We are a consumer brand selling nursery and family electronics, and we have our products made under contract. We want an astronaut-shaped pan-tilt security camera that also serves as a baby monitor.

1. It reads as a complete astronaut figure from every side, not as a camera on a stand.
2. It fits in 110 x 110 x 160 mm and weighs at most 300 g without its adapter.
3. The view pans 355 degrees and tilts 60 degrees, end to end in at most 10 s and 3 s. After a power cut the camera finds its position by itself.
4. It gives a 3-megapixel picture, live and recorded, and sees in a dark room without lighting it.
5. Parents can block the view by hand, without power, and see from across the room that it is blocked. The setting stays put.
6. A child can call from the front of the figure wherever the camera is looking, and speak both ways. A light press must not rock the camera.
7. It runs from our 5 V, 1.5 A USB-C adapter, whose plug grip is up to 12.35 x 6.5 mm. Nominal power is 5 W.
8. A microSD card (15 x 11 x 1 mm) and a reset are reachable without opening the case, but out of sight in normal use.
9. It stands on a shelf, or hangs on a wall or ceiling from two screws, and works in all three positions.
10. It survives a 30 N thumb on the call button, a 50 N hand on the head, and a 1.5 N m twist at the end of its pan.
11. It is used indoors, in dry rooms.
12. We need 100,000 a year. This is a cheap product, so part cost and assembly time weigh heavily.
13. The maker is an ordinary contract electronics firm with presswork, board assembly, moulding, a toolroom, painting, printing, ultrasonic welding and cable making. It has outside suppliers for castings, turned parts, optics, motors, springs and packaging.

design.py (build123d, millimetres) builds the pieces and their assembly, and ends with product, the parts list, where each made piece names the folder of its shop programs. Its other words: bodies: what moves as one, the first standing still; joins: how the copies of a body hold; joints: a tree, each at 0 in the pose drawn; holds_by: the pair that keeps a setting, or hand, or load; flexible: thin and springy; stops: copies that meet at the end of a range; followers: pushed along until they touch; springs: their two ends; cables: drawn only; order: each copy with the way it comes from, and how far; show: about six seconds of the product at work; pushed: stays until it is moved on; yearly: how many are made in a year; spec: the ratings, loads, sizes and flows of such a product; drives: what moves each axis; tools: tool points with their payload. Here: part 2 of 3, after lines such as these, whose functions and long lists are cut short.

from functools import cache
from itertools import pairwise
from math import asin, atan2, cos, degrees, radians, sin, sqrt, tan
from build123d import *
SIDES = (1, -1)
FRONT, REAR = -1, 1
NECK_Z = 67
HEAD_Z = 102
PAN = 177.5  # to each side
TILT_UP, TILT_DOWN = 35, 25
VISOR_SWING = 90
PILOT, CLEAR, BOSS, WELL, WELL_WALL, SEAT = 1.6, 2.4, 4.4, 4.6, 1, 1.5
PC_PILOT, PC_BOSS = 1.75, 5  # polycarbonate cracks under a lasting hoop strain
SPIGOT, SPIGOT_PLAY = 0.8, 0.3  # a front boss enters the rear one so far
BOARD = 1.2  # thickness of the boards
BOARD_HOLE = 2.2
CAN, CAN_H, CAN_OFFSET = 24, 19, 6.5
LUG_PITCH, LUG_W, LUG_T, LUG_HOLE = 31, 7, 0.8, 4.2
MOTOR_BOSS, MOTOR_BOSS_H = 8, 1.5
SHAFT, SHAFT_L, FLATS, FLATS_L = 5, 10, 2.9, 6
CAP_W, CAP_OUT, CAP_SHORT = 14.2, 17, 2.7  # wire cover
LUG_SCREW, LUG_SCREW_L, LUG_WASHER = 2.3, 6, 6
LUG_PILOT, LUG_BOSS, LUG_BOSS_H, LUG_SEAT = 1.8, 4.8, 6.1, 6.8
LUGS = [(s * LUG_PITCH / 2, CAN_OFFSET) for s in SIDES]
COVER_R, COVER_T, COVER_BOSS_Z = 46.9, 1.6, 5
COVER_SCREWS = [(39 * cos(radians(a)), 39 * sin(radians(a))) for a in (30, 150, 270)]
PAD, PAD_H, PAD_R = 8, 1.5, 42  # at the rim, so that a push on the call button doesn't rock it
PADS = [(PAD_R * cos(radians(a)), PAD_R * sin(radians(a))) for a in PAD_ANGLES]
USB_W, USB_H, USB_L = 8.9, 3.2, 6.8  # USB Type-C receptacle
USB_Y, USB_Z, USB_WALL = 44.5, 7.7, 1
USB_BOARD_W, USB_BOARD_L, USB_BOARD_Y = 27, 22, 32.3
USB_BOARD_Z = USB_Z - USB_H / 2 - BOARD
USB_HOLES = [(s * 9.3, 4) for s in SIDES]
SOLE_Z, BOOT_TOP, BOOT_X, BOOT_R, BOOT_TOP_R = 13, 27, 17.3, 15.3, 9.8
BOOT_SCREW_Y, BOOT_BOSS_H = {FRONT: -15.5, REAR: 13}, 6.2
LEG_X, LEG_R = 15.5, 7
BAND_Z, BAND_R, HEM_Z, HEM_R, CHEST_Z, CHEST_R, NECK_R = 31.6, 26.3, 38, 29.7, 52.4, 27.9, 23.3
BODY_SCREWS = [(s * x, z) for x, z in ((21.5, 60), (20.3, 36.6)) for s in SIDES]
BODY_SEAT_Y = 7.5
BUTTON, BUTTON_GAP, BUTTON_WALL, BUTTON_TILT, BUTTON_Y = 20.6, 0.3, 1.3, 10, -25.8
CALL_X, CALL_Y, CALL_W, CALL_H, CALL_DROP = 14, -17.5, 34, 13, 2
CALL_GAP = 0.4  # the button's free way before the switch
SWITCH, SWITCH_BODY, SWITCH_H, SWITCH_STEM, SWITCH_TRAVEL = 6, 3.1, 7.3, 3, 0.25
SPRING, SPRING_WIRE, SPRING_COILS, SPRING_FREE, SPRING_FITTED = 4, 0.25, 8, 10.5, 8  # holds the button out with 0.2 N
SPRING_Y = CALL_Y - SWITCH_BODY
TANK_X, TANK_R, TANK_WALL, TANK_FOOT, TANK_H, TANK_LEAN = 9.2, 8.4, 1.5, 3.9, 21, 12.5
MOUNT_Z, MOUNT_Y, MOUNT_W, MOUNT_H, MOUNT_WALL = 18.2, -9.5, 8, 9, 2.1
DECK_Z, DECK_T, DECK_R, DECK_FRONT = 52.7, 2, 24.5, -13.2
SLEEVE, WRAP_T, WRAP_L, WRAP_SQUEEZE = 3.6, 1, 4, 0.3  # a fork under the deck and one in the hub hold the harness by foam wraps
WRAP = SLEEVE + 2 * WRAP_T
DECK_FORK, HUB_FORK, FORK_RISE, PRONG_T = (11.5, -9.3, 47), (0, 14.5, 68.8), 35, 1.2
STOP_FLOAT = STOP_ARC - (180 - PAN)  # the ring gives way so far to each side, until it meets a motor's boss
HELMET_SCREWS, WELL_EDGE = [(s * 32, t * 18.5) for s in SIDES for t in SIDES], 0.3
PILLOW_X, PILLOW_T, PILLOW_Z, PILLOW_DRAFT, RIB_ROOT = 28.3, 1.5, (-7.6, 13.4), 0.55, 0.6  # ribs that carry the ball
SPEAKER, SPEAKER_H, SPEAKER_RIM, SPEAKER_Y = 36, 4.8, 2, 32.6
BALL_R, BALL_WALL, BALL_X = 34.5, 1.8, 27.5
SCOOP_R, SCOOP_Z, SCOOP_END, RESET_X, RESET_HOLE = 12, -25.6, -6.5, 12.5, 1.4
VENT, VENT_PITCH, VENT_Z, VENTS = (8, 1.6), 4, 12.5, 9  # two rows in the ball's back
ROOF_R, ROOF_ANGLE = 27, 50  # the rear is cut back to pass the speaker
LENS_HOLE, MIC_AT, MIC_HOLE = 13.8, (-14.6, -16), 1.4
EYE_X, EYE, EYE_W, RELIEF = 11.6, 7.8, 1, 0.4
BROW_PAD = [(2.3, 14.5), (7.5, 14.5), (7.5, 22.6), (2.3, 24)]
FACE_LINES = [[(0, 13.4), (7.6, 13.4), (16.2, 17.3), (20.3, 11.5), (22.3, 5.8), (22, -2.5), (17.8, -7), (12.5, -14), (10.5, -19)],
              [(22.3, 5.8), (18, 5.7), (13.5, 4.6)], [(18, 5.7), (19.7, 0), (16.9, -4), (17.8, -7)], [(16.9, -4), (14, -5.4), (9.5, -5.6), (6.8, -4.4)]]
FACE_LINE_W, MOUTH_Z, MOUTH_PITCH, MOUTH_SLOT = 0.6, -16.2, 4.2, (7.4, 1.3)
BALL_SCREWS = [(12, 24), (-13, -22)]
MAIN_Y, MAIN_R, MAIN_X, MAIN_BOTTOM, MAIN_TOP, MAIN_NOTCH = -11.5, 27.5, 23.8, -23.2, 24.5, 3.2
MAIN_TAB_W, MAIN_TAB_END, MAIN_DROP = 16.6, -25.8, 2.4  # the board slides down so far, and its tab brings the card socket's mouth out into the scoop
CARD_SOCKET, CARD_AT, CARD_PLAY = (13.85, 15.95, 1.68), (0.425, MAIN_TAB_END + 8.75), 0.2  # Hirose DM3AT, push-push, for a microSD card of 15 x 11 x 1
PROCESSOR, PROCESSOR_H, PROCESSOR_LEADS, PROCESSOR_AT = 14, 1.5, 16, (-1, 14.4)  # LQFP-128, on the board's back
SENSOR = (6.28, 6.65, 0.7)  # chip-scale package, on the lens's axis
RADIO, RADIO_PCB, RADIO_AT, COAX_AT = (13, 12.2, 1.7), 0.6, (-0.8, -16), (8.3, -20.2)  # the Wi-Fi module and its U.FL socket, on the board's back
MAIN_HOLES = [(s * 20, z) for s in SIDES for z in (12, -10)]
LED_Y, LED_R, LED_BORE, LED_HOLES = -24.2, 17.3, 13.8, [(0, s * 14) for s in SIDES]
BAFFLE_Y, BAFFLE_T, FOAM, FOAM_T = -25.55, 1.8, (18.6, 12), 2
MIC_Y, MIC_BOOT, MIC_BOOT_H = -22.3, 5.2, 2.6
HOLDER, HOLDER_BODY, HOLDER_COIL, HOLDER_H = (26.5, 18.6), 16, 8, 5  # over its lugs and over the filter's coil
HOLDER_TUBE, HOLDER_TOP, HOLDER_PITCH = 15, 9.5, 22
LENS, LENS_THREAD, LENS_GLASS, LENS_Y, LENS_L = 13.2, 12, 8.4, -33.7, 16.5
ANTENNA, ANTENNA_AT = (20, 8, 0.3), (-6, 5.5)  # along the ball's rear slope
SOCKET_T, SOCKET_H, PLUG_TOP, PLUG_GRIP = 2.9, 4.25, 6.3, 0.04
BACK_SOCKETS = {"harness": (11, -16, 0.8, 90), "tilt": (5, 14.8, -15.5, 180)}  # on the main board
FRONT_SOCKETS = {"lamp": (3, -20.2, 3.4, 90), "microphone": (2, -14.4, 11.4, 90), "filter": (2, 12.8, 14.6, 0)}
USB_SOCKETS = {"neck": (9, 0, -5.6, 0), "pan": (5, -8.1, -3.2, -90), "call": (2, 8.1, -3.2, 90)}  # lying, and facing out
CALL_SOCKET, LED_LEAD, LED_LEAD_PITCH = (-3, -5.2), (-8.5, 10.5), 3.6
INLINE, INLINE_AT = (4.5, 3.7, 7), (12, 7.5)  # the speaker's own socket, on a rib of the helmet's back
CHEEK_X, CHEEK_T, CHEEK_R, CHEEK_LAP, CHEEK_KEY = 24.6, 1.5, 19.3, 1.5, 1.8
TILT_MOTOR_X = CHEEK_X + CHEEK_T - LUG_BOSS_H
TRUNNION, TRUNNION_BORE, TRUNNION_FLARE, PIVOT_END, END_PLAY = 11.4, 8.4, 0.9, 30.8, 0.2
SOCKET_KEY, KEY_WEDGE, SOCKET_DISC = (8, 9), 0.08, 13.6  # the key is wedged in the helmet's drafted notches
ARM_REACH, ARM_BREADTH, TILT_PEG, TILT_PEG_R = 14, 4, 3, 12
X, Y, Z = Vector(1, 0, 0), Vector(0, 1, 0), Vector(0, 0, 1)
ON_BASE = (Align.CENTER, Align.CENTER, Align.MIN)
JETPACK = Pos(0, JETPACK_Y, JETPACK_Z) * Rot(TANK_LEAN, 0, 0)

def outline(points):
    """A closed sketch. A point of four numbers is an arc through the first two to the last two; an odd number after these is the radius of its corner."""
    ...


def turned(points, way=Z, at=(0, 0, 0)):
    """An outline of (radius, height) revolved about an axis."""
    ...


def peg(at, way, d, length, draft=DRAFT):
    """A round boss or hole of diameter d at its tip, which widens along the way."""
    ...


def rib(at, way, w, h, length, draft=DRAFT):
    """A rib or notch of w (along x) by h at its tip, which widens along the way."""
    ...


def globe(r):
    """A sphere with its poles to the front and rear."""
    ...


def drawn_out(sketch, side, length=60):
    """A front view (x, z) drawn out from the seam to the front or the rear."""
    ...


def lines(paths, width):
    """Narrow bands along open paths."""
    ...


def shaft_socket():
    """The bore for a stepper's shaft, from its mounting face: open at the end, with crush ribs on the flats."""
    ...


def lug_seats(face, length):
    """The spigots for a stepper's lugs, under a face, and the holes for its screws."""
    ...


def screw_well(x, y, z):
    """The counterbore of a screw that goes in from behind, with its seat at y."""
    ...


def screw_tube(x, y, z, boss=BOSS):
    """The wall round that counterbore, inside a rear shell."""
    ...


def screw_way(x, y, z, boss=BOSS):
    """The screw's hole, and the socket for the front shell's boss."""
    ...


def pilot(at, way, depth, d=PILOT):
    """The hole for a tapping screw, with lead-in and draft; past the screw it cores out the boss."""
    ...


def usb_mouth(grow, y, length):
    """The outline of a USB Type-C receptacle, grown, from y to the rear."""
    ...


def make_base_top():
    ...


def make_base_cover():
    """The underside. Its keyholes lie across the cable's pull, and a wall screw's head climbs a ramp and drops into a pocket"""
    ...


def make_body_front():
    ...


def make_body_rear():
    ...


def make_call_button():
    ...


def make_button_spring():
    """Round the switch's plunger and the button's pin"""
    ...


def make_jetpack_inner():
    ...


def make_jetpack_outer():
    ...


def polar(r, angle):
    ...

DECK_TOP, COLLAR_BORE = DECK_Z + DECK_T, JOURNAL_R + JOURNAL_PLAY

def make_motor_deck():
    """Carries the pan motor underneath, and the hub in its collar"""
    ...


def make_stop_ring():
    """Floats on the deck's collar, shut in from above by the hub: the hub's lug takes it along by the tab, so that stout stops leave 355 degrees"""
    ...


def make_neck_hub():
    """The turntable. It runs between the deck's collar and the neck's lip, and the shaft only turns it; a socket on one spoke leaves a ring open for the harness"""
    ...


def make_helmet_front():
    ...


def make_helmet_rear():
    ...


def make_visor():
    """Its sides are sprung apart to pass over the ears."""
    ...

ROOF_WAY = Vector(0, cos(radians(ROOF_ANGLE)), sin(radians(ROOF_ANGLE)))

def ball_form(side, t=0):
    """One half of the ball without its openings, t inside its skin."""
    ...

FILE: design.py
def ball_room(side):
    """The room in a ball half, less the lugs and keys that hold the cheeks"""
    with BuildPart() as room:
        add(ball_form(side, BALL_WALL))
        add([rib((s * (CHEEK_X - 0.8), side * (CHEEK_R - 2.5), 0), Y * side, 1.2, 8, 9) for s in SIDES], mode=Mode.SUBTRACT)
        add([rib((s * (CHEEK_X + 0.7), side * (CHEEK_R - CHEEK_LAP + 0.1), 0), Y * side, 2.6, CHEEK_KEY, 7) for s in SIDES], mode=Mode.SUBTRACT)
    return room.part


def cheek_windows():
    return [peg((s * (CHEEK_X + 1), 0, 0), X * s, 2 * (CHEEK_R - CHEEK_LAP), 4, 0) for s in SIDES]


def card_and_reset_holes(length=10):
    """A window that the board's tab and the card socket fill, and the pinhole in line with the reset switch's side plunger"""
    window = rib((0, MAIN_Y + (BOARD - CARD_SOCKET[2]) / 2, SCOOP_Z + 2.2), -Z, MAIN_TAB_W + 2 * CARD_PLAY, BOARD + CARD_SOCKET[2] + 2 * CARD_PLAY, length)
    return [window, peg((RESET_X, MAIN_Y - 0.8, SCOOP_Z + 0.5), -Z, RESET_HOLE, length)]


@cache
def make_ball_front():
    mic_x, mic_z = MIC_AT
    posts = [((x, y, z), depth) for y, depth, places in ((MAIN_Y, 10.5, MAIN_HOLES), (LED_Y, 5.3, LED_HOLES)) for x, z in places]
    with BuildPart() as inside:  # light baffle, posts and the microphone's pocket
        add([peg((mic_x, MIC_Y + MIC_BOOT_H, mic_z), -Y, MIC_BOOT + 2.2, 10), peg((mic_x + 1, MIC_Y + MIC_BOOT_H, mic_z - 3.8), -Y, 4, 8)])  # tied to the boss below it
        add([peg((mic_x, MIC_Y, mic_z), Y, MIC_BOOT - 0.2, 4), peg((mic_x, MIC_Y, mic_z), -Y, 3.6, 9, -1)], mode=Mode.SUBTRACT)
        add([peg((0, BAFFLE_Y, 0), -Y, LENS_HOLE + 2 * BAFFLE_T, 8), *[peg(at, -Y, PC_BOSS, BALL_R + at[1], 0.55) for at, _ in posts],
             *[peg((x, 0, z), -Y, PC_BOSS, BALL_R, 0.55) for x, z in BALL_SCREWS]])
    with BuildSketch() as sunk:  # panel lines and the slots of the mouth
        add(lines(FACE_LINES, FACE_LINE_W))
        mirror(about=Plane.YZ)
        with Locations((0, MOUTH_Z)), GridLocations(MOUTH_PITCH, 1, 5, 1):
            SlotOverall(*MOUTH_SLOT, rotation=90)
    with BuildSketch() as raised:  # brow pads and eye rings
        add(outline(BROW_PAD))
        fillet(raised.vertices(), 0.9)
        with Locations((EYE_X, 0)):
            Circle(EYE / 2)
            Circle(EYE / 2 - EYE_W, mode=Mode.SUBTRACT)
        mirror(about=Plane.YZ)
    with BuildPart() as ball:
        add(ball_form(FRONT))
        add(ball_room(FRONT) - inside.part, mode=Mode.SUBTRACT)
        add([peg((x, SPIGOT, z), -Y, PC_BOSS, SPIGOT, 0) for x, z in BALL_SCREWS])
        add([peg((0, BAFFLE_Y + 1, 0), -Y, LENS_HOLE - 0.2, 12), peg((mic_x, MIC_Y, mic_z), -Y, MIC_HOLE, 8, 0), *cheek_windows(), *card_and_reset_holes(),
             *[pilot((x, SPIGOT, z), -Y, 15, PC_PILOT) for x, z in BALL_SCREWS], *[pilot(at, -Y, depth, PC_PILOT) for at, depth in posts]], mode=Mode.SUBTRACT)
        add((drawn_out(raised.sketch, FRONT) & globe(BALL_R + RELIEF)) - globe(BALL_R - RELIEF))
        add(drawn_out(sunk.sketch, FRONT) - globe(BALL_R - RELIEF), mode=Mode.SUBTRACT)
    return ball.part


@cache
def make_ball_rear():
    """Hidden in the helmet"""
    with BuildPart() as room:
        add(ball_room(REAR))
        add([screw_tube(x, SEAT + SPIGOT, z, PC_BOSS) for x, z in BALL_SCREWS], mode=Mode.SUBTRACT)
    with BuildSketch() as vents:
        with GridLocations(VENT_PITCH, 2 * VENT_Z, VENTS, 2):
            SlotOverall(*VENT, rotation=90)
    with BuildPart() as ball:
        add(ball_form(REAR))
        add(room.part, mode=Mode.SUBTRACT)
        add([*cheek_windows(), drawn_out(vents.sketch, REAR), *[screw_well(x, SEAT + SPIGOT, z) for x, z in BALL_SCREWS],
             *[screw_way(x, SEAT + SPIGOT, z, PC_BOSS) for x, z in BALL_SCREWS]], mode=Mode.SUBTRACT)
    return ball.part


@cache
def make_light_seal():
    """Keeps the infrared light out of the lens"""
    with BuildPart() as seal:
        with BuildSketch():
            Circle(FOAM[0] / 2)
            Circle(FOAM[1] / 2, mode=Mode.SUBTRACT)
        extrude(amount=FOAM_T)
    return seal.part


# ---- Tilt drive: z runs outward from the head's centre, x downward, y to the rear

def cheek_disc():
    with BuildPart() as disc:
        with BuildSketch(Plane.XY.offset(CHEEK_X)):
            Circle(CHEEK_R)
            with GridLocations(1, 2 * CHEEK_R, 1, 2):
                Rectangle(CHEEK_KEY + 0.15, 2 * CHEEK_LAP, mode=Mode.SUBTRACT)
        extrude(amount=CHEEK_T)
    return disc.part


@cache
def make_motor_cheek():
    """Carries the tilt motor and the two stops, and runs on the tilt socket"""
    face = CHEEK_X + CHEEK_T
    past = degrees(asin((ARM_BREADTH + TILT_PEG) / 2 / TILT_PEG_R))
    spigots, holes = lug_seats(TILT_MOTOR_X, LUG_BOSS_H)
    within_rim = peg((0, 0, TILT_MOTOR_X), Z, 2 * CHEEK_R - 0.3, LUG_BOSS_H)
    with BuildPart() as cheek:
        add(cheek_disc())
        add(peg((0, 0, TILT_MOTOR_X), Z, MOTOR_BOSS + 2.8, LUG_BOSS_H - CHEEK_T))
        add(turned([(0, TILT_MOTOR_X), (MOTOR_BOSS / 2 + 0.1, TILT_MOTOR_X), (MOTOR_BOSS / 2 + 0.15, face - 0.3), (MOTOR_BOSS / 2 + 0.45, face), (0, face)]), mode=Mode.SUBTRACT)
        add([*spigots, *[peg((x, y, TILT_MOTOR_X), Z, LUG_SEAT, LUG_BOSS_H - CHEEK_T) & within_rim for x, y in LUGS]])
        add(holes, mode=Mode.SUBTRACT)
        for angle in (TILT_UP + past, -TILT_DOWN - past):
            add(peg((*polar(TILT_PEG_R, angle), face + 1.5), -Z, TILT_PEG, 1.5, 0))
    return cheek.part


def trunnion_slit():
    """Open to the rear: the harness's flat end slips in sideways, and the ball's key closes it."""
    return rib((0, CHEEK_R / 2 + 1, CHEEK_X), Z, CHEEK_KEY + 0.15, CHEEK_R, PIVOT_END - CHEEK_X, 3)


@cache
def make_trunnion_cheek():
    """The idle pivot, hollow for the harness and rounded where that bends"""
    face, r, bore, shoulder = CHEEK_X + CHEEK_T, TRUNNION / 2, TRUNNION_BORE / 2, PILLOW_X - END_PLAY
    with BuildPart() as cheek:
        add(cheek_disc())
        add(turned([(0, face), (r + 1.2, face), (r + 1.1, shoulder), (r, shoulder), (r, PIVOT_END - 0.3), (r - 0.3, PIVOT_END), (0, PIVOT_END)]))
        add(turned([(0, CHEEK_X), (bore + 0.8, CHEEK_X), (bore + 0.1, CHEEK_X + 0.8), (bore, PIVOT_END - TRUNNION_FLARE), (bore, PIVOT_END), (0, PIVOT_END)]), mode=Mode.SUBTRACT)
        fillet(cheek.edges().group_by(Axis.Z)[-1].sort_by(SortBy.RADIUS)[0], TRUNNION_FLARE)
        add(trunnion_slit(), mode=Mode.SUBTRACT)
    return cheek.part


@cache
def make_tilt_socket():
    """Keys the motor's shaft to the helmet; its arm meets the cheek's stops"""
    face, r = CHEEK_X + CHEEK_T + 0.1, MOTOR_BOSS / 2
    nose = TILT_MOTOR_X + MOTOR_BOSS_H + 0.6
    with BuildPart() as socket:
        add(turned([(0, nose), (r - 0.35, nose), (r - 0.05, nose + 0.3), (r, face), (0, face)]))
        with BuildSketch(Plane.XY.offset(face)):
            Circle(SOCKET_DISC / 2)
            Rectangle(ARM_REACH, ARM_BREADTH, align=(Align.MIN, Align.CENTER))
        extrude(amount=PILLOW_X - END_PLAY - face)
        with BuildSketch(Plane.XY.offset(PILLOW_X - END_PLAY)):
            RectangleRounded(*SOCKET_KEY, 0.6)
        extrude(amount=PIVOT_END - PILLOW_X + END_PLAY)
        with Locations((0, 0, TILT_MOTOR_X)):
            add(shaft_socket(), mode=Mode.SUBTRACT)
    return socket.part


# ---- Bare boards

def bare_board(shape, holes):
    with BuildPart() as board:
        with BuildSketch():
            add(shape)
            with Locations(*holes):
                Circle(BOARD_HOLE / 2, mode=Mode.SUBTRACT)
        extrude(amount=BOARD)
    return board.part


HOLDER_HOLES = [(s * HOLDER_PITCH / 2, 0) for s in SIDES]
CALL_HOLES = [(s * CALL_X, 0) for s in SIDES]


def make_main_board():
    with BuildSketch() as shape:
        Circle(MAIN_R)
        with Locations((0, MAIN_BOTTOM)):
            Rectangle(2 * MAIN_X, MAIN_TOP - MAIN_BOTTOM, align=(Align.CENTER, Align.MIN), mode=Mode.INTERSECT)
        with Locations((0, MAIN_TAB_END)):
            Rectangle(MAIN_TAB_W, 2 * MAIN_DROP, align=(Align.CENTER, Align.MIN))
        fillet([corner for corner in shape.vertices() if abs(corner.X) < MAIN_TAB_W / 2 + 0.1 and MAIN_TAB_END < corner.Y - 0.1 < MAIN_BOTTOM], 0.5)
        for x, y in BALL_SCREWS:
            with Locations((x, y + 4 - MAIN_DROP if y > 0 else y - 4)):
                SlotCenterToCenter(8, 2 * MAIN_NOTCH, rotation=90, mode=Mode.SUBTRACT)
    return bare_board(shape.sketch, MAIN_HOLES + HOLDER_HOLES)


def make_led_board():
    with BuildSketch() as shape:
        Circle(LED_R)
        Circle(LED_BORE / 2, mode=Mode.SUBTRACT)
    return bare_board(shape.sketch, LED_HOLES)


def make_call_board():
    with BuildSketch() as shape:
        with Locations((0, -CALL_DROP)):
            RectangleRounded(CALL_W, CALL_H, 1.5)
    return bare_board(shape.sketch, CALL_HOLES)


def make_usb_board():
    with BuildSketch() as shape:
        RectangleRounded(USB_BOARD_W, USB_BOARD_L, 1.5)
    return bare_board(shape.sketch, USB_HOLES)


# ---- Bought parts

def make_stepper_case():
    """The mounting face lies on z = 0, and the shaft on the z axis."""
    with BuildPart() as case:
        with Locations((0, CAN_OFFSET, -CAN_H)):
            Cylinder(CAN / 2, CAN_H, align=ON_BASE)
        fillet(case.edges().group_by(Axis.Z)[0], 0.8)
        with BuildSketch():
            with Locations((0, CAN_OFFSET)):
                SlotOverall(LUG_PITCH + LUG_W, LUG_W)
            with Locations(*LUGS):
                Circle(LUG_HOLE / 2, mode=Mode.SUBTRACT)
        extrude(amount=-LUG_T)
        Cylinder(MOTOR_BOSS / 2, MOTOR_BOSS_H, align=ON_BASE)
        Cylinder(SHAFT / 2 + 0.05, 12, mode=Mode.SUBTRACT)
    return case.part


def make_stepper_cover():
    with BuildPart() as cover:
        with Locations((0, CAN_OFFSET, CAP_SHORT - CAN_H)):
            Box(CAP_W, CAP_OUT, CAN_H - CAP_SHORT - LUG_T, align=(Align.CENTER, Align.MIN, Align.MIN))
        fillet(cover.edges().filter_by(Axis.Z), 2)
        with Locations((0, CAN_OFFSET, -CAN_H)):
            Cylinder(CAN / 2, CAN_H, align=ON_BASE, mode=Mode.SUBTRACT)
    return cover.part


def make_stepper_shaft():
    with BuildPart() as shaft:
        with Locations((0, 0, -5.9)):
            Cylinder(SHAFT / 2, 5.9 + SHAFT_L - FLATS_L, align=ON_BASE)
        with BuildSketch():
            Circle(SHAFT / 2)
            Rectangle(2 * SHAFT, FLATS, mode=Mode.INTERSECT)
        extrude(amount=SHAFT_L)
    return shaft.part


def make_speaker_basket():
    """The rim's front lies on z = -0.6, behind the cone's edge."""
    r = SPEAKER / 2
    with BuildPart() as basket:
        add(turned([(0, -2.5), (r - 4.5, -2.5), (r - 2.8, -0.6), (r, -0.6), (r, -1.1), (r - 2.4, -1.1), (r - 4.1, -3), (7, -3), (7, 0.4 - SPEAKER_H), (6.6, -SPEAKER_H), (0, -SPEAKER_H)]))
        with PolarLocations(10.3, 6):
            Cylinder(1.2, 10, mode=Mode.SUBTRACT)
    return basket.part


def make_speaker_cone():
    r = SPEAKER / 2
    return turned([(0, -0.8), (3, -1.1, 5, -1.9), (r - 4.5, -0.5), (r - 3.6, -0.2, r - 2.8, -0.35), (r - SPEAKER_RIM, -0.35), (r - SPEAKER_RIM, 0), (r, 0), (r, -0.6), (r - 2.8, -0.6),
                   (r - 3.6, -0.45, r - 4.5, -0.75), (5, -2.15), (3, -1.35, 0, -1.05)])


def make_microphone():
    """An electret capsule of 4 x 1.5 in its boot; the boot's front lies on z = 0."""
    return turned([(0, 0.7), (2, 0.7), (2, 2.2), (0, 2.2)])


def make_microphone_boot():
    r = MIC_BOOT / 2
    return turned([(1, 0), (r - 0.3, 0), (r, 0.3), (r, MIC_BOOT_H), (1.6, MIC_BOOT_H), (1.6, 2.2), (2, 2.2), (2, 0.7), (1, 0.7)])


def make_processor():
    with BuildPart() as chip:
        Box(PROCESSOR, PROCESSOR, PROCESSOR_H, align=ON_BASE)
        chamfer(chip.edges().group_by(Axis.Z)[-1], 0.2)
        with PolarLocations(0, 2, angular_range=180):
            Box(PROCESSOR_LEADS, PROCESSOR - 1.4, 0.2, align=ON_BASE)
    return chip.part


def make_image_sensor():
    with BuildPart() as sensor:
        Box(*SENSOR, align=ON_BASE)
    return sensor.part


def make_radio():
    """Its chip stands on a small board with half holes in two edges."""
    w, length, high = RADIO
    with BuildPart() as module:
        Box(w, length, RADIO_PCB, align=ON_BASE)
        Box(4, 4, high, align=ON_BASE)
    return module.part


def make_card_socket():
    """The mouth faces -y."""
    _, length, high = CARD_SOCKET
    with BuildPart() as socket:
        with Locations((0, -0.15)):
            Box(*CARD_SOCKET, align=ON_BASE)
        with Locations((-CARD_AT[0], -2.5, high - 1.25)):
            Box(11.3, length + 1, 1.1, align=ON_BASE, mode=Mode.SUBTRACT)
    return socket.part

def make_filter_holder():
    """Stands on the main board over the image sensor, with the filter's coil above; M12 x 0.5 for the lens."""
    with BuildPart() as holder:
        with BuildSketch():
            RectangleRounded(HOLDER_BODY, HOLDER_BODY, 1.5)
            SlotOverall(HOLDER[0], 5)
            Rectangle(HOLDER_COIL, HOLDER[1] - HOLDER_BODY / 2, align=(Align.CENTER, Align.MIN))
        extrude(amount=HOLDER_H)
        Cylinder(HOLDER_TUBE / 2, HOLDER_TOP, align=ON_BASE)
        Box(HOLDER_BODY - 2.4, HOLDER_BODY - 2.4, 2, align=ON_BASE, mode=Mode.SUBTRACT)
        Box(7, 6, HOLDER_H, align=ON_BASE, mode=Mode.SUBTRACT)
        with Locations((0, 0, HOLDER_TOP)):
            Hole(LENS_THREAD / 2, HOLDER_TOP - HOLDER_H)
        with Locations(*HOLDER_HOLES):
            Cylinder(PILOT / 2, HOLDER_H, align=ON_BASE, mode=Mode.SUBTRACT)
    return holder.part


def make_lens_barrel():
    """The front lies on z = 0."""
    r, thread, glass = LENS / 2, LENS_THREAD / 2, LENS_GLASS / 2
    return turned([(0, -2.2), (glass, -2.2), (glass, -1.5), (glass - 0.3, -1.2), (glass - 0.3, -0.9), (glass + 0.6, 0), (r - 0.4, 0), (r, -0.4), (r, -4.5), (thread, -4.5), (thread, 0.3 - LENS_L), (thread - 0.3, -LENS_L), (0, -LENS_L)])


def make_lens_glass():
    r = LENS_GLASS / 2
    return turned([(0, -2.2), (r, -2.2), (r, -1.5), (r - 0.3, -1.2), (r / 2, -0.75, 0, -0.6)])


def make_antenna():
    with BuildPart() as antenna:
        with BuildSketch():
            RectangleRounded(*ANTENNA[:2], 1)
        extrude(amount=ANTENNA[2])
    return antenna.part


def make_coax_socket():
    """U.FL"""
    with BuildPart() as socket:
        Box(2.6, 2.6, 0.35, align=ON_BASE)
        Cylinder(1, 1.25, align=ON_BASE)
    return socket.part


def make_coax_plug():
    with BuildPart() as plug:
        with Locations((0, 0, 0.35)):
            Cylinder(1.4, 2.1, align=ON_BASE)
        with Locations((0, 0, 1.8)):
            Box(4, 1.3, 1.3, align=(Align.MIN, Align.CENTER, Align.CENTER))
        Cylinder(1 - PLUG_GRIP / 2, 1.25, align=ON_BASE, mode=Mode.SUBTRACT)
    return plug.part


def plug_nose(ways, grip=0):
    """The part of a JST SH plug that enters its socket; the cut corner is its key."""
    with BuildPart() as nose:
        with BuildSketch(Plane.XY.offset(1.2)):
            w = (ways + 1 + grip) / 2
            Polygon((-w, -1), (w, -1), (w, 0.5), (w - 0.5, 1), (-w, 1), align=None)
        extrude(amount=SOCKET_H - 1.2)
    return nose.part


def make_socket(ways):
    with BuildPart() as socket:
        Box(ways + 2, SOCKET_T, SOCKET_H, align=ON_BASE)
        add(plug_nose(ways), mode=Mode.SUBTRACT)
    return socket.part


def make_inline_socket():
    w, t, length = INLINE
    with BuildPart() as socket:
        with Locations((0, 0, SOCKET_H - length)):
            Box(w, t, length, align=ON_BASE)
        add(plug_nose(2), mode=Mode.SUBTRACT)
    return socket.part


def make_plug(ways):
    with BuildPart() as plug:
        add(plug_nose(ways, PLUG_GRIP))
        with Locations((0, 0, SOCKET_H)):
            Box(ways + 2, SOCKET_T - 0.1, PLUG_TOP - SOCKET_H, align=ON_BASE)
    return plug.part


def make_usb_socket():
    """USB Type-C, as it stands in the base."""
    with BuildPart() as socket:
        add(usb_mouth(0, USB_Y - USB_L, USB_L))
        add(usb_mouth(-0.3, USB_Y - USB_L + 0.6, USB_L), mode=Mode.SUBTRACT)
    return socket.part


def make_usb_tongue():
    with BuildPart() as insert:
        add(usb_mouth(-0.3, USB_Y - USB_L + 0.6, 0.5))
        with Locations((0, USB_Y - USB_L + 1, USB_Z)):
            Box(6.7, USB_L - 2, 0.7, align=(Align.CENTER, Align.MIN, Align.CENTER))
    return insert.part


def make_switch_body():
    with BuildPart() as body:
        Box(SWITCH, SWITCH, SWITCH_BODY, align=ON_BASE)
        with GridLocations(1, 4.5, 1, 2):
            Box(SWITCH + 2, 0.7, 0.3, align=ON_BASE)
        with Locations((0, 0, SWITCH_BODY)):
            Hole(SWITCH_STEM / 2 + 0.05, 2 + SWITCH_TRAVEL)
    return body.part


def make_switch_button():
    return turned([(0, SWITCH_BODY - 2), (SWITCH_STEM / 2, SWITCH_BODY - 2), (SWITCH_STEM / 2, SWITCH_H - 0.15), (SWITCH_STEM / 2 - 0.15, SWITCH_H), (0, SWITCH_H)])


def make_screw(d, length):
    """A cross-recessed pan head tapping screw."""
    r, head, high = d / 2, 0.95 * d, 0.83 * d
    tip = [(0.1 * d, -length), (r, 0.8 * d - length)]
    with BuildPart() as screw:
        add(turned([(0, -length), *tip, (r, 0), (head, 0), (head, 0.55 * high), (0.88 * head, 0.83 * high, 0.65 * head, high), (0, high)]))
        with Locations((0, 0, high)), PolarLocations(0, 2, angular_range=180):
            Box(d, 0.22 * d, high, mode=Mode.SUBTRACT)
    return screw.part


def make_washer_screw(d, length, washer):
    with BuildPart() as screw:
        add(make_screw(d, length))
        Cylinder(washer / 2, 0.6, align=ON_BASE)
    return screw.part


def make_wrap():
    with BuildPart() as wrap:
        Cylinder(WRAP / 2, WRAP_L, rotation=(0, 90, 0))
        Cylinder(WRAP / 2 - WRAP_T, WRAP_L, rotation=(0, 90, 0), mode=Mode.SUBTRACT)
    return wrap.part


def make_pad():
    return turned([(0, 0), (PAD / 2, 0), (0.42 * PAD, -PAD_H), (0, -PAD_H)])


# ---- Places

HEAD = Pos(0, 0, HEAD_Z)
FACING_FRONT, FACING_REAR, FACING_DOWN = Rot(90, 0, 0), Rot(-90, 0, 0), Rot(0, 180, 0)
RIGHT, LEFT = HEAD * Rot(0, 90, 0), HEAD * Rot(0, -90, 0)
PAN_MOTOR, TILT_MOTOR = Pos(0, 0, DECK_Z), RIGHT * Pos(0, 0, TILT_MOTOR_X)
MAIN, LED = (HEAD * Pos(0, y + BOARD, 0) * FACING_FRONT for y in (MAIN_Y, LED_Y))
CALL = Pos(0, CALL_Y + BOARD, CHEST_Z) * FACING_FRONT
USB = Pos(0, USB_BOARD_Y, USB_BOARD_Z)
ON_TOP = Pos(0, 0, BOARD)
LOUDSPEAKER = HEAD * Pos(0, SPEAKER_Y, 0) * FACING_REAR
MICROPHONE = HEAD * Pos(MIC_AT[0], MIC_Y, MIC_AT[1]) * FACING_REAR
OPTIC = HEAD * Pos(0, LENS_Y, 0) * FACING_FRONT
AERIAL = HEAD * Pos(ROOF_WAY * (ROOF_R - BALL_WALL)) * Rot(90 + ROOF_ANGLE, 0, 0) * Pos(*ANTENNA_AT)
COAX = MAIN * Pos(*COAX_AT) * FACING_DOWN * Rot(0, 0, 90)
LYING = Pos(0, 0, BOARD + SOCKET_T / 2) * FACING_FRONT
PORTS = {
    **{name: MAIN * Pos(x, y) * FACING_DOWN * Rot(0, 0, turn) for name, (_, x, y, turn) in BACK_SOCKETS.items()},
    **{name: MAIN * ON_TOP * Pos(x, y) * Rot(0, 0, turn) for name, (_, x, y, turn) in FRONT_SOCKETS.items()},
    **{name: USB * Pos(x, y) * Rot(0, 0, turn) * LYING for name, (_, x, y, turn) in USB_SOCKETS.items()},
    "call board": CALL * Pos(*CALL_SOCKET) * FACING_DOWN,
    "speaker": HEAD * Pos(-PILLOW_X - PILLOW_T, 0, INLINE_AT[1]) * Rot(0, 0, PILLOW_DRAFT) * Pos(-INLINE[1] / 2 - 0.02, INLINE_AT[0], 0) * FACING_FRONT * Rot(0, 0, 90),
}
DECK_WRAP, HUB_WRAP = Pos(*DECK_FORK) * Rot(0, 180 + FORK_RISE, 0), Pos(*HUB_FORK) * Rot(0, 0, 90) * Rot(0, -FORK_RISE, 0)

if __name__ == "__main__":
    screw, long_screw, lug_screw = make_screw(2, 6), make_screw(2, 8), make_washer_screw(LUG_SCREW, LUG_SCREW_L, LUG_WASHER)
    case, wire_cover, shaft = make_stepper_case(), make_stepper_cover(), make_stepper_shaft()
    sockets, plugs = ({ways: make(ways) for ways in (2, 3, 5, 9, 11)} for make in (make_socket, make_plug))
    pad = make_pad()
    screwed = (USB, USB_HOLES), (CALL, CALL_HOLES), (LED, LED_HOLES), (MAIN, HOLDER_HOLES + MAIN_HOLES)
    assembly = Compound(children=[
        Pos() * make_base_top(),  # Base top-1
        Pos() * make_base_cover(),  # Base cover-1
        *[Pos(x, y, PAD_H) * pad for x, y in PADS],  # Pad
        USB * make_usb_board(),  # USB board-1
        Pos() * make_usb_socket(),  # USB socket-1
        Pos() * make_usb_tongue(),  # USB socket tongue-1
        Pos() * make_body_front(),  # Body front-1
        Pos() * make_body_rear(),  # Body rear-1
        JETPACK * make_jetpack_inner(),  # Jetpack inner-1
        JETPACK * make_jetpack_outer(),  # Jetpack outer-1
        Pos() * make_call_button(),  # Call button-1
        CALL * make_call_board(),  # Call board-1
        CALL * ON_TOP * make_switch_body(),  # Call switch-1
        CALL * ON_TOP * make_switch_button(),  # Call switch button-1
        CALL * ON_TOP * Pos(0, 0, SWITCH_BODY) * make_button_spring(),  # Button spring-1
        Pos() * make_motor_deck(),  # Motor deck-1
        *[place * case for place in (PAN_MOTOR, TILT_MOTOR)],  # Stepper motor
        *[place * wire_cover for place in (PAN_MOTOR, TILT_MOTOR)],  # Stepper wire cover
        *[place * shaft for place in (PAN_MOTOR, TILT_MOTOR)],  # Stepper shaft
        Pos() * make_neck_hub(),  # Neck hub-1
        HEAD * make_helmet_front(),  # Helmet front-1
        HEAD * make_helmet_rear(),  # Helmet rear-1
        LOUDSPEAKER * make_speaker_basket(),  # Speaker-1
        LOUDSPEAKER * make_speaker_cone(),  # Speaker cone-1
        HEAD * make_visor(),  # Visor-1
        RIGHT * make_tilt_socket(),  # Tilt socket-1
        RIGHT * make_motor_cheek(),  # Motor cheek-1
        LEFT * make_trunnion_cheek(),  # Trunnion cheek-1
        HEAD * make_ball_front(),  # Ball front-1
        HEAD * make_ball_rear(),  # Ball rear-1
        MAIN * make_main_board(),  # Main board-1
        MAIN * Pos(*PROCESSOR_AT) * FACING_DOWN * make_processor(),  # Camera processor-1
        MAIN * ON_TOP * make_image_sensor(),  # Image sensor-1
        MAIN * Pos(*RADIO_AT) * FACING_DOWN * make_radio(),  # Wi-Fi module-1
        MAIN * ON_TOP * Pos(*CARD_AT) * make_card_socket(),  # Card socket-1
        MAIN * ON_TOP * make_filter_holder(),  # Filter holder-1
        OPTIC * make_lens_barrel(),  # Lens barrel-1
        OPTIC * make_lens_glass(),  # Lens glass-1
        LED * make_led_board(),  # LED board-1
        LED * ON_TOP * make_light_seal(),  # Light seal-1
        MICROPHONE * make_microphone(),  # Microphone-1
        MICROPHONE * make_microphone_boot(),  # Microphone boot-1
        AERIAL * make_antenna(),  # Antenna-1
        COAX * make_coax_socket(),  # Antenna socket-1
        COAX * make_coax_plug(),  # Antenna plug-1
        *[PORTS[name] * sockets[2] for name in ("microphone", "filter", "call board")],  # Socket 2-way
        PORTS["lamp"] * sockets[3],  # Socket 3-way-1
        PORTS["tilt"] * sockets[5],  # Socket 5-way-1
        PORTS["harness"] * sockets[11],  # Socket 11-way-1
        PORTS["call"] * sockets[2],  # Side socket 2-way-1
        PORTS["pan"] * sockets[5],  # Side socket 5-way-1
        PORTS["neck"] * sockets[9],  # Side socket 9-way-1
        PORTS["speaker"] * make_inline_socket(),  # Speaker socket-1
        *[PORTS[name] * plugs[2] for name in ("microphone", "filter", "call board", "call")],  # Plug 2-way
        PORTS["lamp"] * plugs[3],  # Plug 3-way-1
        *[PORTS[name] * plugs[5] for name in ("tilt", "pan")],  # Plug 5-way
        PORTS["neck"] * plugs[9],  # Plug 9-way-1
        PORTS["harness"] * plugs[11],  # Plug 11-way-1
        PORTS["speaker"] * plugs[2],  # Speaker plug-1
        *[Pos(x, y, COVER_BOSS_Z - SEAT) * FACING_DOWN * screw for x, y in COVER_SCREWS],  # Cover screw
        *[Pos(s * BOOT_X, y, SOLE_Z - COVER_T) * FACING_DOWN * screw for s in SIDES for y in BOOT_SCREW_Y.values()],  # Boot screw
        *[Pos(x, BODY_SEAT_Y, z) * FACING_REAR * screw for x, z in BODY_SCREWS],  # Body screw
        *[HEAD * Pos(x, SEAT + SPIGOT, z) * FACING_REAR * screw for x, z in HELMET_SCREWS],  # Helmet screw
        *[HEAD * Pos(x, SEAT + SPIGOT, z) * FACING_REAR * screw for x, z in BALL_SCREWS],  # Shell screw
        *[place * Pos(x, y) * FACING_DOWN * screw for place, holes in screwed for x, y in holes],  # Board screw
        *[JETPACK * Pos(s * TANK_X, MOUNT_Y - MOUNT_WALL, MOUNT_Z) * FACING_FRONT * long_screw for s in SIDES],  # Jetpack screw
        *[place * Pos(x, y, -LUG_T) * FACING_DOWN * lug_screw for place in (PAN_MOTOR, TILT_MOTOR) for x, y in LUGS],  # Motor screw
        Pos() * make_stop_ring(),  # Stop ring-1
        *[place * make_wrap() for place in (DECK_WRAP, HUB_WRAP)],  # Harness wrap
    ])


# ---- Cables
# The leads inside the ball and the base are 25 mm longer than drawn, so that they can be plugged in outside

def at_head(x, y, z):
    return x, y, z + HEAD_Z


def leaves(body, place, at, way=Z, pins=X):
    """Where a lead leaves a part, its direction, and the step from wire to wire."""
    return body, (place * Pos(at)).position, *((place * Pos(step)).position - place.position for step in (way, pins))


def plugged(body, port, way, middle=0, pins=X):
    """Where a lead leaves its plug (way 1) or enters it (-1), from pin 1 on."""
    return leaves(body, PORTS[port], (middle, 0, PLUG_TOP), Z * way, pins)


def in_ball(at, way, *pins):
    return "ball", at_head(*at), way, *pins


def in_head(at, way, *pins):
    return "head", at_head(*at), way, *pins


def side_by_side(stations, across=X):
    """A station is a body, a point, a direction and, where it is set, the step from wire to wire; where not, the wires keep their lie."""
    for body, at, way, *pins in stations:
        way = Vector(way).normalized()
        across = pins[0] if pins else (across - way * across.dot(way)).normalized() * WIRE
        yield body, Vector(at), way, across


def layer(n, stations):
    """One of the three layers of the harness."""
    return [(body, at + way.cross(across) * n, way, across) for body, at, way, across in side_by_side(stations)]


def lead(colours, *stations, d=None):
    """Single wires side by side."""
    colours, stations = colours.split(), list(side_by_side(stations))
    return [{"d": d or WIRE, "finish": f"{colour} plastic", "through": [[body, list(at + across * (k - (len(colours) - 1) / 2)), list(way)] for body, at, way, across in stations]}
            for k, colour in enumerate(colours)]


UP, DOWN, FORE, AFT = (0, 0, 1), (0, 0, -1), (0, -1, 0), (0, 1, 0)
WIRE = 0.8  # 30 AWG
MOTOR_WIRES, PAIR = "blue pink yellow orange red", "red black"  # a motor's common is red, on pin 5
MOTOR_LEAD = (CAN_OFFSET + CAP_OUT - 3.5, -CAN_H / 2)
HARNESS_WIRES = {-1: "orange yellow pink", 0: "blue red brown", 1: "black grey white"}  # the pan motor's four phases, +5 V twice, ground twice, and the call switch
IN_LEG = [("body", (8, 9.5, 7.8), (0.8, -0.6, 0)), ("body", (BOOT_X - 0.5, 1.2, SOLE_Z), UP, X * WIRE), ("body", (LEG_X, 1.2, BAND_Z - 3), UP, -Y * WIRE), ("body", (17, -5.5, 38.8), (0.15, -0.75, 0.6))]
# In a braided sleeve: from the deck's fork up through its window, a slack loop in the hub, through the hub's fork, round the ball and in through the trunnion.
SLEEVED = [leaves("body", DECK_WRAP, (-WRAP_L / 2, 0, 0), X)[:3], leaves("body", DECK_WRAP, (WRAP_L / 2, 0, 0), X)[:3], ("body", (0.8, -7.6, DECK_Z + 1), (-0.4, 0.1, 1)),
           ("head", (1, -7.1, 62.5), (0.35, 0, 1)), ("head", (8.5, -7.5, 66.6), (1, 0.15, -0.05)), ("head", (13.6, 0.5, 65.9), (-0.05, 1, 0)), ("head", (6.5, 6.3, 65.7), (-1, 0.25, 0)),
           leaves("head", HUB_WRAP, (-WRAP_L / 2, 0, 0), X)[:3], leaves("head", HUB_WRAP, (WRAP_L, 0, 0), X)[:3],
           in_head((-5.5, 25.5, -25), (-0.6, 0.5, 0.6)), in_head((-16.3, 28.1, -15.8), (-0.85, -0.1, 0.5)), in_head((-27.5, 21.8, -11.7), (-0.7, -0.7, 0.15)),
           in_head((-32, 12.5, -8.3), (-0.15, -0.9, 0.45)), in_head((-33.3, 5, -3.5), (0.1, -0.83, 0.55)), in_head((-27, 0.8, 0), X), in_head((-CHEEK_X + 1, 0.8, 0), X)]


def copies(name, *numbers):
    return [f"{name}-{n}" for n in numbers]


def put(names, way=None, travel=20):
    return {"put": [names] if isinstance(names, str) else names, **({"from": list(way), "travel": travel} if way else {})}


def moulded(folder, material, finish):
    return {"folder": folder, "material": material, "finish": finish}


def bought(name, material, finish, grams, **more):
    return {"bought": name, "material": material, "finish": finish, "grams": grams, **more}


SLATE, SILVER, GRAPHITE, BLACK, IVORY = "#5f7682 plastic", "#cfd0d2 paint", "#3d3b3a paint", "#0c0c0d plastic", "#e8e2cf plastic"
STEPPER = "geared stepper motor 24BYJ48, 5 V, 50 ohm, 1:64, 0.034 N m"  # ordered with a 30 AWG lead and a JST SH plug
LOUD = "small loudspeaker 36 x 4.8, 8 ohm, 1 W"
MIC = "electret microphone capsule 4 x 1.5, -38 dB, in a silicone boot, with lead"
OPTICS = "board lens M12 x 0.5, 4 mm, 3 megapixel"
TACT = "tact switch Omron B3FS-1050P, surface mount, 7.3 high, 0.98 N"
TYPE_C = "USB Type-C receptacle, 6 pins, 5 V 3 A"
SCREW = {"bought": "TAPPING 2x6"}
IN_FRONT, IN_BACK = ["Plug 2-way-1", "Plug 2-way-2", "Plug 3-way-1"], ["Plug 5-way-1", "Plug 11-way-1"]  # of the main board
ON_FRONT = [*[name.replace("Plug", "Socket") for name in IN_FRONT], "Image sensor-1", "Card socket-1"]
ON_BACK = [*[name.replace("Plug", "Socket") for name in IN_BACK], "Camera processor-1", "Wi-Fi module-1", "Antenna socket-1"]
ON_USB = [f"Side socket {ways}-way-1" for ways in (2, 5, 9)]
MATED = [*zip(IN_FRONT, ON_FRONT), *zip(IN_BACK, ON_BACK), *zip(("Plug 2-way-4", "Plug 5-way-2", "Plug 9-way-1"), ON_USB), ("Plug 2-way-3", "Socket 2-way-3"),
         ("Speaker plug-1", "Speaker socket-1"), ("Antenna plug-1", "Antenna socket-1")]

product = {
    "name": "Astronaut pan-tilt Wi-Fi security camera",
    "yearly": 100000,
    "pieces": {
        "Base top": moulded("base_top", "ABS", GRAPHITE),
        "Base cover": moulded("base_cover", "ABS", BLACK),
        "Body front": moulded("body_front", "ABS", SILVER),
        "Body rear": moulded("body_rear", "ABS", SILVER),
        "Jetpack inner": moulded("jetpack_inner", "ABS", SLATE),
        "Jetpack outer": moulded("jetpack_outer", "ABS", SLATE),
        "Call button": moulded("call_button", "ABS", SLATE),
        "Motor deck": moulded("motor_deck", "ABS", BLACK),
        "Neck hub": moulded("neck_hub", "acetal (POM)", BLACK),
        "Stop ring": moulded("stop_ring", "acetal (POM)", BLACK),
        "Helmet front": moulded("helmet_front", "ABS", SLATE),
        "Helmet rear": moulded("helmet_rear", "ABS", SLATE),
        "Visor": {**moulded("visor", "PC", BLACK), "flexible": True},
        "Tilt socket": moulded("tilt_socket", "acetal (POM)", "white plastic"),
        "Motor cheek": moulded("motor_cheek", "ABS", BLACK),
        "Trunnion cheek": moulded("trunnion_cheek", "acetal (POM)", BLACK),
        "Ball front": moulded("ball_front", "PC", BLACK),  # a black grade that passes infrared light
        "Ball rear": moulded("ball_rear", "ABS", BLACK),
        "Button spring": {"folder": "button_spring", "material": "stainless steel 304", "finish": "stainless steel"},
        "Light seal": {"folder": "light_seal", "material": "foam", "finish": "black foam"},
        **{name: {"folder": name.lower().replace(" ", "_"), "material": "FR4", "finish": "green"} for name in ("Main board", "LED board", "Call board", "USB board")},
        "Stepper motor": bought(STEPPER, "zinc steel", "zinc steel", 25),
        "Stepper wire cover": bought(STEPPER, "abs", "white plastic", 1),
        "Stepper shaft": bought(STEPPER, "brass", "brass", 2),
        "Speaker": bought(LOUD, "zinc steel", "zinc steel", 6.5),
        "Speaker cone": bought(LOUD, "polyester film", "black", 0.3),
        "Microphone": bought(MIC, "aluminium", "aluminium", 0.1),
        "Microphone boot": bought(MIC, "silicone", "black rubber", 0.05),
        "Camera processor": bought("IP camera processor Allwinner V3s, LQFP-128, with 64 MB DDR2, video encoder and audio codec", "epoxy", "black plastic", 0.7),
        "Image sensor": bought("CMOS image sensor onsemi AR0330CS, 1/3 inch, 2304 x 1296, MIPI, chip-scale package", "glass", "#16264f plastic", 0.07),
        "Wi-Fi module": bought("Wi-Fi module RTL8188FTV, USB, 802.11b/g/n, 13 x 12.2, 3.3 V", "FR4", "#1d4f9c plastic", 0.4),
        "Card socket": bought("microSD socket Hirose DM3AT-SF-PEJM5, push-push", "stainless steel", "stainless steel", 0.4),
        "Filter holder": bought("lens holder M12 x 0.5 with switched infrared-cut filter, 5 V 80 mA", "abs", "black plastic", 3,
                                threads=[{"male": False, "d": LENS_THREAD, "pitch": 0.5, "from": [0, 0, HOLDER_TOP], "to": [0, 0, HOLDER_H]}]),
        "Lens barrel": bought(OPTICS, "pc", "#2a2a2d plastic", 3, threads=[{"male": True, "d": LENS_THREAD, "pitch": 0.5, "from": [0, 0, -LENS_L], "to": [0, 0, -5]}]),
        "Lens glass": bought(OPTICS, "glass", "#16264f plastic", 0.3),
        "Antenna": bought("self-adhesive flexible Wi-Fi antenna 2.4 GHz, 20 x 8, with coaxial lead", "polyimide", "black plastic", 0.2),
        "Antenna socket": bought("U.FL coaxial socket Hirose U.FL-R-SMT-1", "brass", "gold", 0.02),
        "Antenna plug": bought("U.FL coaxial plug", "brass", "gold", 0.05),
        "Call switch": bought(TACT, "pa6", "black plastic", 0.25),
        "Call switch button": bought(TACT, "pom", "grey plastic", 0.05),
        "USB socket": bought(TYPE_C, "stainless steel", "stainless steel", 0.5),
        "USB socket tongue": bought(TYPE_C, "pa6", "black plastic", 0.1),
        **{f"Socket {ways}-way": bought(f"JST SH socket BM{ways:02}B-SRSS-TB, 1 A a pin", "pa6", IVORY, 0.1) for ways in (2, 3, 5, 11)},
        **{f"Side socket {ways}-way": bought(f"JST SH socket SM{ways:02}B-SRSS-TB, 1 A a pin", "pa6", IVORY, 0.1) for ways in (2, 5, 9)},
        **{f"Plug {ways}-way": bought(f"JST SH plug SHR-{ways:02}V-S, 1 A a pin", "pbt", "white plastic", 0.05) for ways in (2, 3, 5, 9, 11)},
        "Speaker socket": bought("Molex PicoBlade wire-to-wire housing 51047-0200, 1 A a pin", "pa6", IVORY, 0.1),
        "Speaker plug": bought("Molex PicoBlade plug 51021-0200, 1 A a pin", "pbt", "white plastic", 0.05),
        "Pad": {"bought": "FOOT 8x1.5"},
        **{f"{name} screw": SCREW for name in ("Cover", "Boot", "Body", "Helmet", "Shell", "Board")},
        "Jetpack screw": {"bought": "TAPPING 2x8"},
        "Motor screw": bought("washer-head tapping screw PWA 2.3 x 6", "zinc steel", "zinc steel", 0.4,
                              threads=[{"male": True, "d": LUG_SCREW, "pitch": -0.8, "from": [0, 0, 0], "to": [0, 0, -LUG_SCREW_L]}]),
        "Harness wrap": bought("self-adhesive foam tape 4 x 1, one turn round the harness", "foam", "black foam", 0.01),
    },
    "bodies": {
        "body": ["Base top-1"],
        "head": ["Neck hub-1", *copies("Stepper shaft", 1, 2), "Helmet front-1", "Helmet rear-1", *copies("Helmet screw", 1, 2, 3, 4), "Speaker-1", "Speaker cone-1",
                 "Tilt socket-1", "Harness wrap-2", "Speaker socket-1", "Speaker plug-1"],
        "ball": ["Ball front-1", "Ball rear-1", *copies("Shell screw", 1, 2), "Motor cheek-1", "Trunnion cheek-1", "Stepper motor-2", "Stepper wire cover-2", *copies("Motor screw", 3, 4),
                 "Main board-1", "Filter holder-1", "Lens barrel-1", "Lens glass-1", "LED board-1", "Light seal-1", "Microphone-1", "Microphone boot-1", "Antenna-1",
                 "Antenna plug-1", *copies("Board screw", *range(5, 13)), *ON_FRONT, *ON_BACK, *IN_FRONT, *IN_BACK],
        "visor": ["Visor-1"],
        "ring": ["Stop ring-1"],
        "button": ["Call button-1"],
        "plunger": ["Call switch button-1"],
    },
    "joins": [
        *[[name, "Base cover-1", "glue"] for name in copies("Pad", *range(1, 7))],
        *[[name, "Main board-1", "solder"] for name in ON_FRONT + ON_BACK],
        *[[name, "USB board-1", "solder"] for name in (*ON_USB, "USB socket-1")],
        *[[plug, socket, "press"] for plug, socket in MATED],
        ["USB socket tongue-1", "USB socket-1", "crimp"],
        ["Call switch-1", "Call board-1", "solder"], ["Socket 2-way-3", "Call board-1", "solder"],
        ["Speaker cone-1", "Helmet rear-1", "glue"],
        ["Antenna-1", "Ball rear-1", "glue"], ["Speaker socket-1", "Helmet rear-1", "glue"],
        ["Light seal-1", "LED board-1", "glue"], ["Microphone boot-1", "Ball front-1", "press"],
        ["Lens barrel-1", "Filter holder-1", "glue"],  # a drop of slow thread lock, which sets after it is focused
        ["Neck hub-1", "Stepper shaft-1", "press"], ["Tilt socket-1", "Stepper shaft-2", "press"],  # by the crush ribs on the flats
    ],
    "joints": [
        {"name": "pan", "type": "hinge", "on": "body", "moves": "head", "at": [0, 0, NECK_Z], "axis": [0, 0, 1], "range": [-PAN, PAN]},
        {"name": "tilt", "type": "hinge", "on": "head", "moves": "ball", "at": [0, 0, HEAD_Z], "axis": [-1, 0, 0], "range": [-TILT_DOWN, TILT_UP]},
        {"name": "visor", "type": "hinge", "on": "head", "moves": "visor", "at": [0, 0, HEAD_Z], "axis": [1, 0, 0], "range": [0, VISOR_SWING], "holds_by": ["Visor-1", "Helmet front-1"]},
        {"name": "call", "type": "slide", "on": "body", "moves": "button", "at": [0, BUTTON_Y, CHEST_Z], "axis": [0, 1, 0], "range": [0, CALL_GAP + SWITCH_TRAVEL]},
        {"name": "switch", "type": "slide", "on": "body", "moves": "plunger", "at": [0, CALL_Y, CHEST_Z], "axis": [0, 1, 0], "range": [0, SWITCH_TRAVEL]},
        {"name": "stop ring", "type": "hinge", "on": "body", "moves": "ring", "at": [0, 0, DECK_TOP], "axis": [0, 0, 1], "range": [-STOP_FLOAT, STOP_FLOAT]},
    ],
    "springs": [{"copy": "Button spring-1", "from": ["body", [0, SPRING_Y, CHEST_Z]], "to": ["button", [0, SPRING_Y - SPRING_FITTED, CHEST_Z]]}],
    "followers": [
        {"joint": "switch", "between": ["Call switch button-1", "Call button-1"], "toward": -1},
        {"joint": "stop ring", "between": ["Stop ring-1", "Neck hub-1"], "pushed": True},
    ],
    "stops": [
        *[{"joint": "stop ring", "at": s * STOP_FLOAT, "between": ["Stop ring-1", "Motor deck-1"]} for s in SIDES],  # these end the pan too, through the hub's lug
        *[{"joint": "tilt", "at": end, "between": ["Motor cheek-1", "Tilt socket-1"]} for end in (-TILT_DOWN, TILT_UP)],
        *[{"joint": "visor", "at": end, "between": ["Visor-1", "Helmet rear-1"]} for end in (0, VISOR_SWING)],
        {"joint": "call", "at": 0, "between": ["Call button-1", "Body front-1"]},
        {"joint": "call", "at": CALL_GAP + SWITCH_TRAVEL, "between": ["Call button-1", "Call switch button-1"]},
        {"joint": "switch", "at": SWITCH_TRAVEL, "between": ["Call switch button-1", "Call switch-1"]},
    ],
    "drives": [
        {"joint": "pan", "by": ["Stepper motor-1", "Stepper shaft-1"], "rated": 0.034, "peak": 0.05, "speed": 44},
        {"joint": "tilt", "by": ["Stepper motor-2", "Stepper shaft-2"], "rated": 0.034, "peak": 0.05, "speed": 30},
    ],
    "tools": [{"on": "Lens barrel-1", "at": [0, LENS_Y, HEAD_Z], "payload_kg": 0}],
    # Rails: +5 V, 1.5 A from the USB-C adapter through the fuse on the USB board and the harness (two pins a pole) to the main board. There three step-down converters give +1.2 V, 0.3 A (core),
    # +1.8 V, 0.2 A (memory, image sensor) and +3.3 V, 0.4 A (ports, flash, card, Wi-Fi), and a linear regulator +2.8 V, 60 mA (image sensor).
    # Pan and tilt motors: +5 V, 0.2 A each and only one at a time, four channels each of the ULN2803; tilt by its lead, pan by the harness, the USB board and its lead. No brakes or encoders: steps are counted from the stops.
    # Infrared LEDs: +5 V, 0.12 A, a MOSFET, lamp lead. Filter coil: +5 V, 80 mA, DRV8837, filter lead. Speaker: +5 V, 0.5 W, a transistor bridge, harness and speaker lead.
    # Microphone: the processor's codec, by its lead. Call switch: an input of the processor, by its lead, the USB board and the harness. Antenna: coaxial lead. There is no stop button: unplugging stops it.
    "cables": [
        *[wire for n, colours in HARNESS_WIRES.items() for wire in lead(  # harness, pin to like pin
            colours, plugged("body", "neck", 1, 3 * n), *layer(n, IN_LEG + SLEEVED), in_ball((-17, 1.5, 3 * n - 1), (1, -0.2, 0), Z * WIRE), plugged("ball", "harness", -1, 3 * n - 1))],
        *lead("black", *SLEEVED, d=SLEEVE),  # its sleeve
        *lead(PAIR,  # the harness's branch to the speaker, with a slack loop that lets the helmet's back be laid aside
              plugged("head", "speaker", 1), in_head((-32, -6, 6), (-0.05, -1, -0.15)), in_head((-32.3, -17, 0.5), DOWN), in_head((-33.3, -8, -3), (-0.1, 1, 0.3)),
              in_head((-27, -2.2, 0), X, Z * WIRE), in_ball((-17.5, 1, 4.5), (1, -0.1, 0.1), Z * WIRE), plugged("ball", "harness", -1, 4.5)),
        *lead(PAIR,  # speaker lead
              leaves("head", LOUDSPEAKER, (-7, 6, -3), Vector(-1, 0.1, -0.3), Y * 2), in_head((-18, 28.3, -8), (-1, -0.3, -0.1)), in_head((-29.5, 21.5, -8.8), (-0.85, -0.5, 0.1)),
              in_head((-32, 19.5, 0), UP, -Y * WIRE), leaves("head", PORTS["speaker"], (0, 0, SOCKET_H - INLINE[2]))),
        *lead(MOTOR_WIRES,  # pan lead
              leaves("body", PAN_MOTOR, (-CAP_W / 2, *MOTOR_LEAD), -X, -Z * WIRE), ("body", (-14.5, 11, 42.5), (-0.2, -1, -0.2)), ("body", (-LEG_X + 0.5, 0.5, 34), DOWN),
              ("body", (-BOOT_X, 0, SOLE_Z), DOWN), ("body", (-22, 8, 7.8), (-0.3, 1, 0)), ("body", (-22.5, 23, 7.5), (0.2, 1, 0)), plugged("body", "pan", -1)),
        *lead("yellow black",  # call lead
              plugged("body", "call board", 1), ("body", (-2.5, -6.8, 43.5), (0.3, 0, -1)), ("body", (9, -6, 36.5), (1, 0.4, -0.3)), ("body", (LEG_X - 0.5, -2, BAND_Z - 3), DOWN, -X * WIRE),
              ("body", (BOOT_X + 2, -1, SOLE_Z), DOWN, -Y * WIRE), ("body", (23, 6, 7.8), (0.2, 1, 0)), ("body", (22.5, 23, 7.5), (-0.2, 1, 0)), plugged("body", "call", -1)),

        *lead(MOTOR_WIRES,  # tilt lead
              leaves("ball", TILT_MOTOR, (CAP_W / 2, *MOTOR_LEAD), X, -Z * WIRE), in_ball((11.5, 14.5, -15), (0.15, -0.9, -0.4)), in_ball((13.5, 5, -16), (0.2, -1, 0.05)), plugged("ball", "tilt", -1)),
        *lead(PAIR,  # lamp lead, red to pin 3 and black to pin 1
              leaves("ball", LED, (*LED_LEAD, 0), -Z, X * LED_LEAD_PITCH), in_ball((-10, -18.5, 6), (-0.5, 0.1, -1)), in_ball((-17.5, -21, 3.4), (-1, -0.2, 0), -Z * WIRE), plugged("ball", "lamp", -1, pins=X * -2)),
        *lead(PAIR,  # filter lead
              leaves("ball", MAIN, (0, HOLDER[1] - HOLDER_BODY / 2, BOARD + 3), Y, X), in_ball((3, -17, 16), (1, -0.8, 0.2)), in_ball((9.5, -21.2, 15), X), plugged("ball", "filter", -1)),
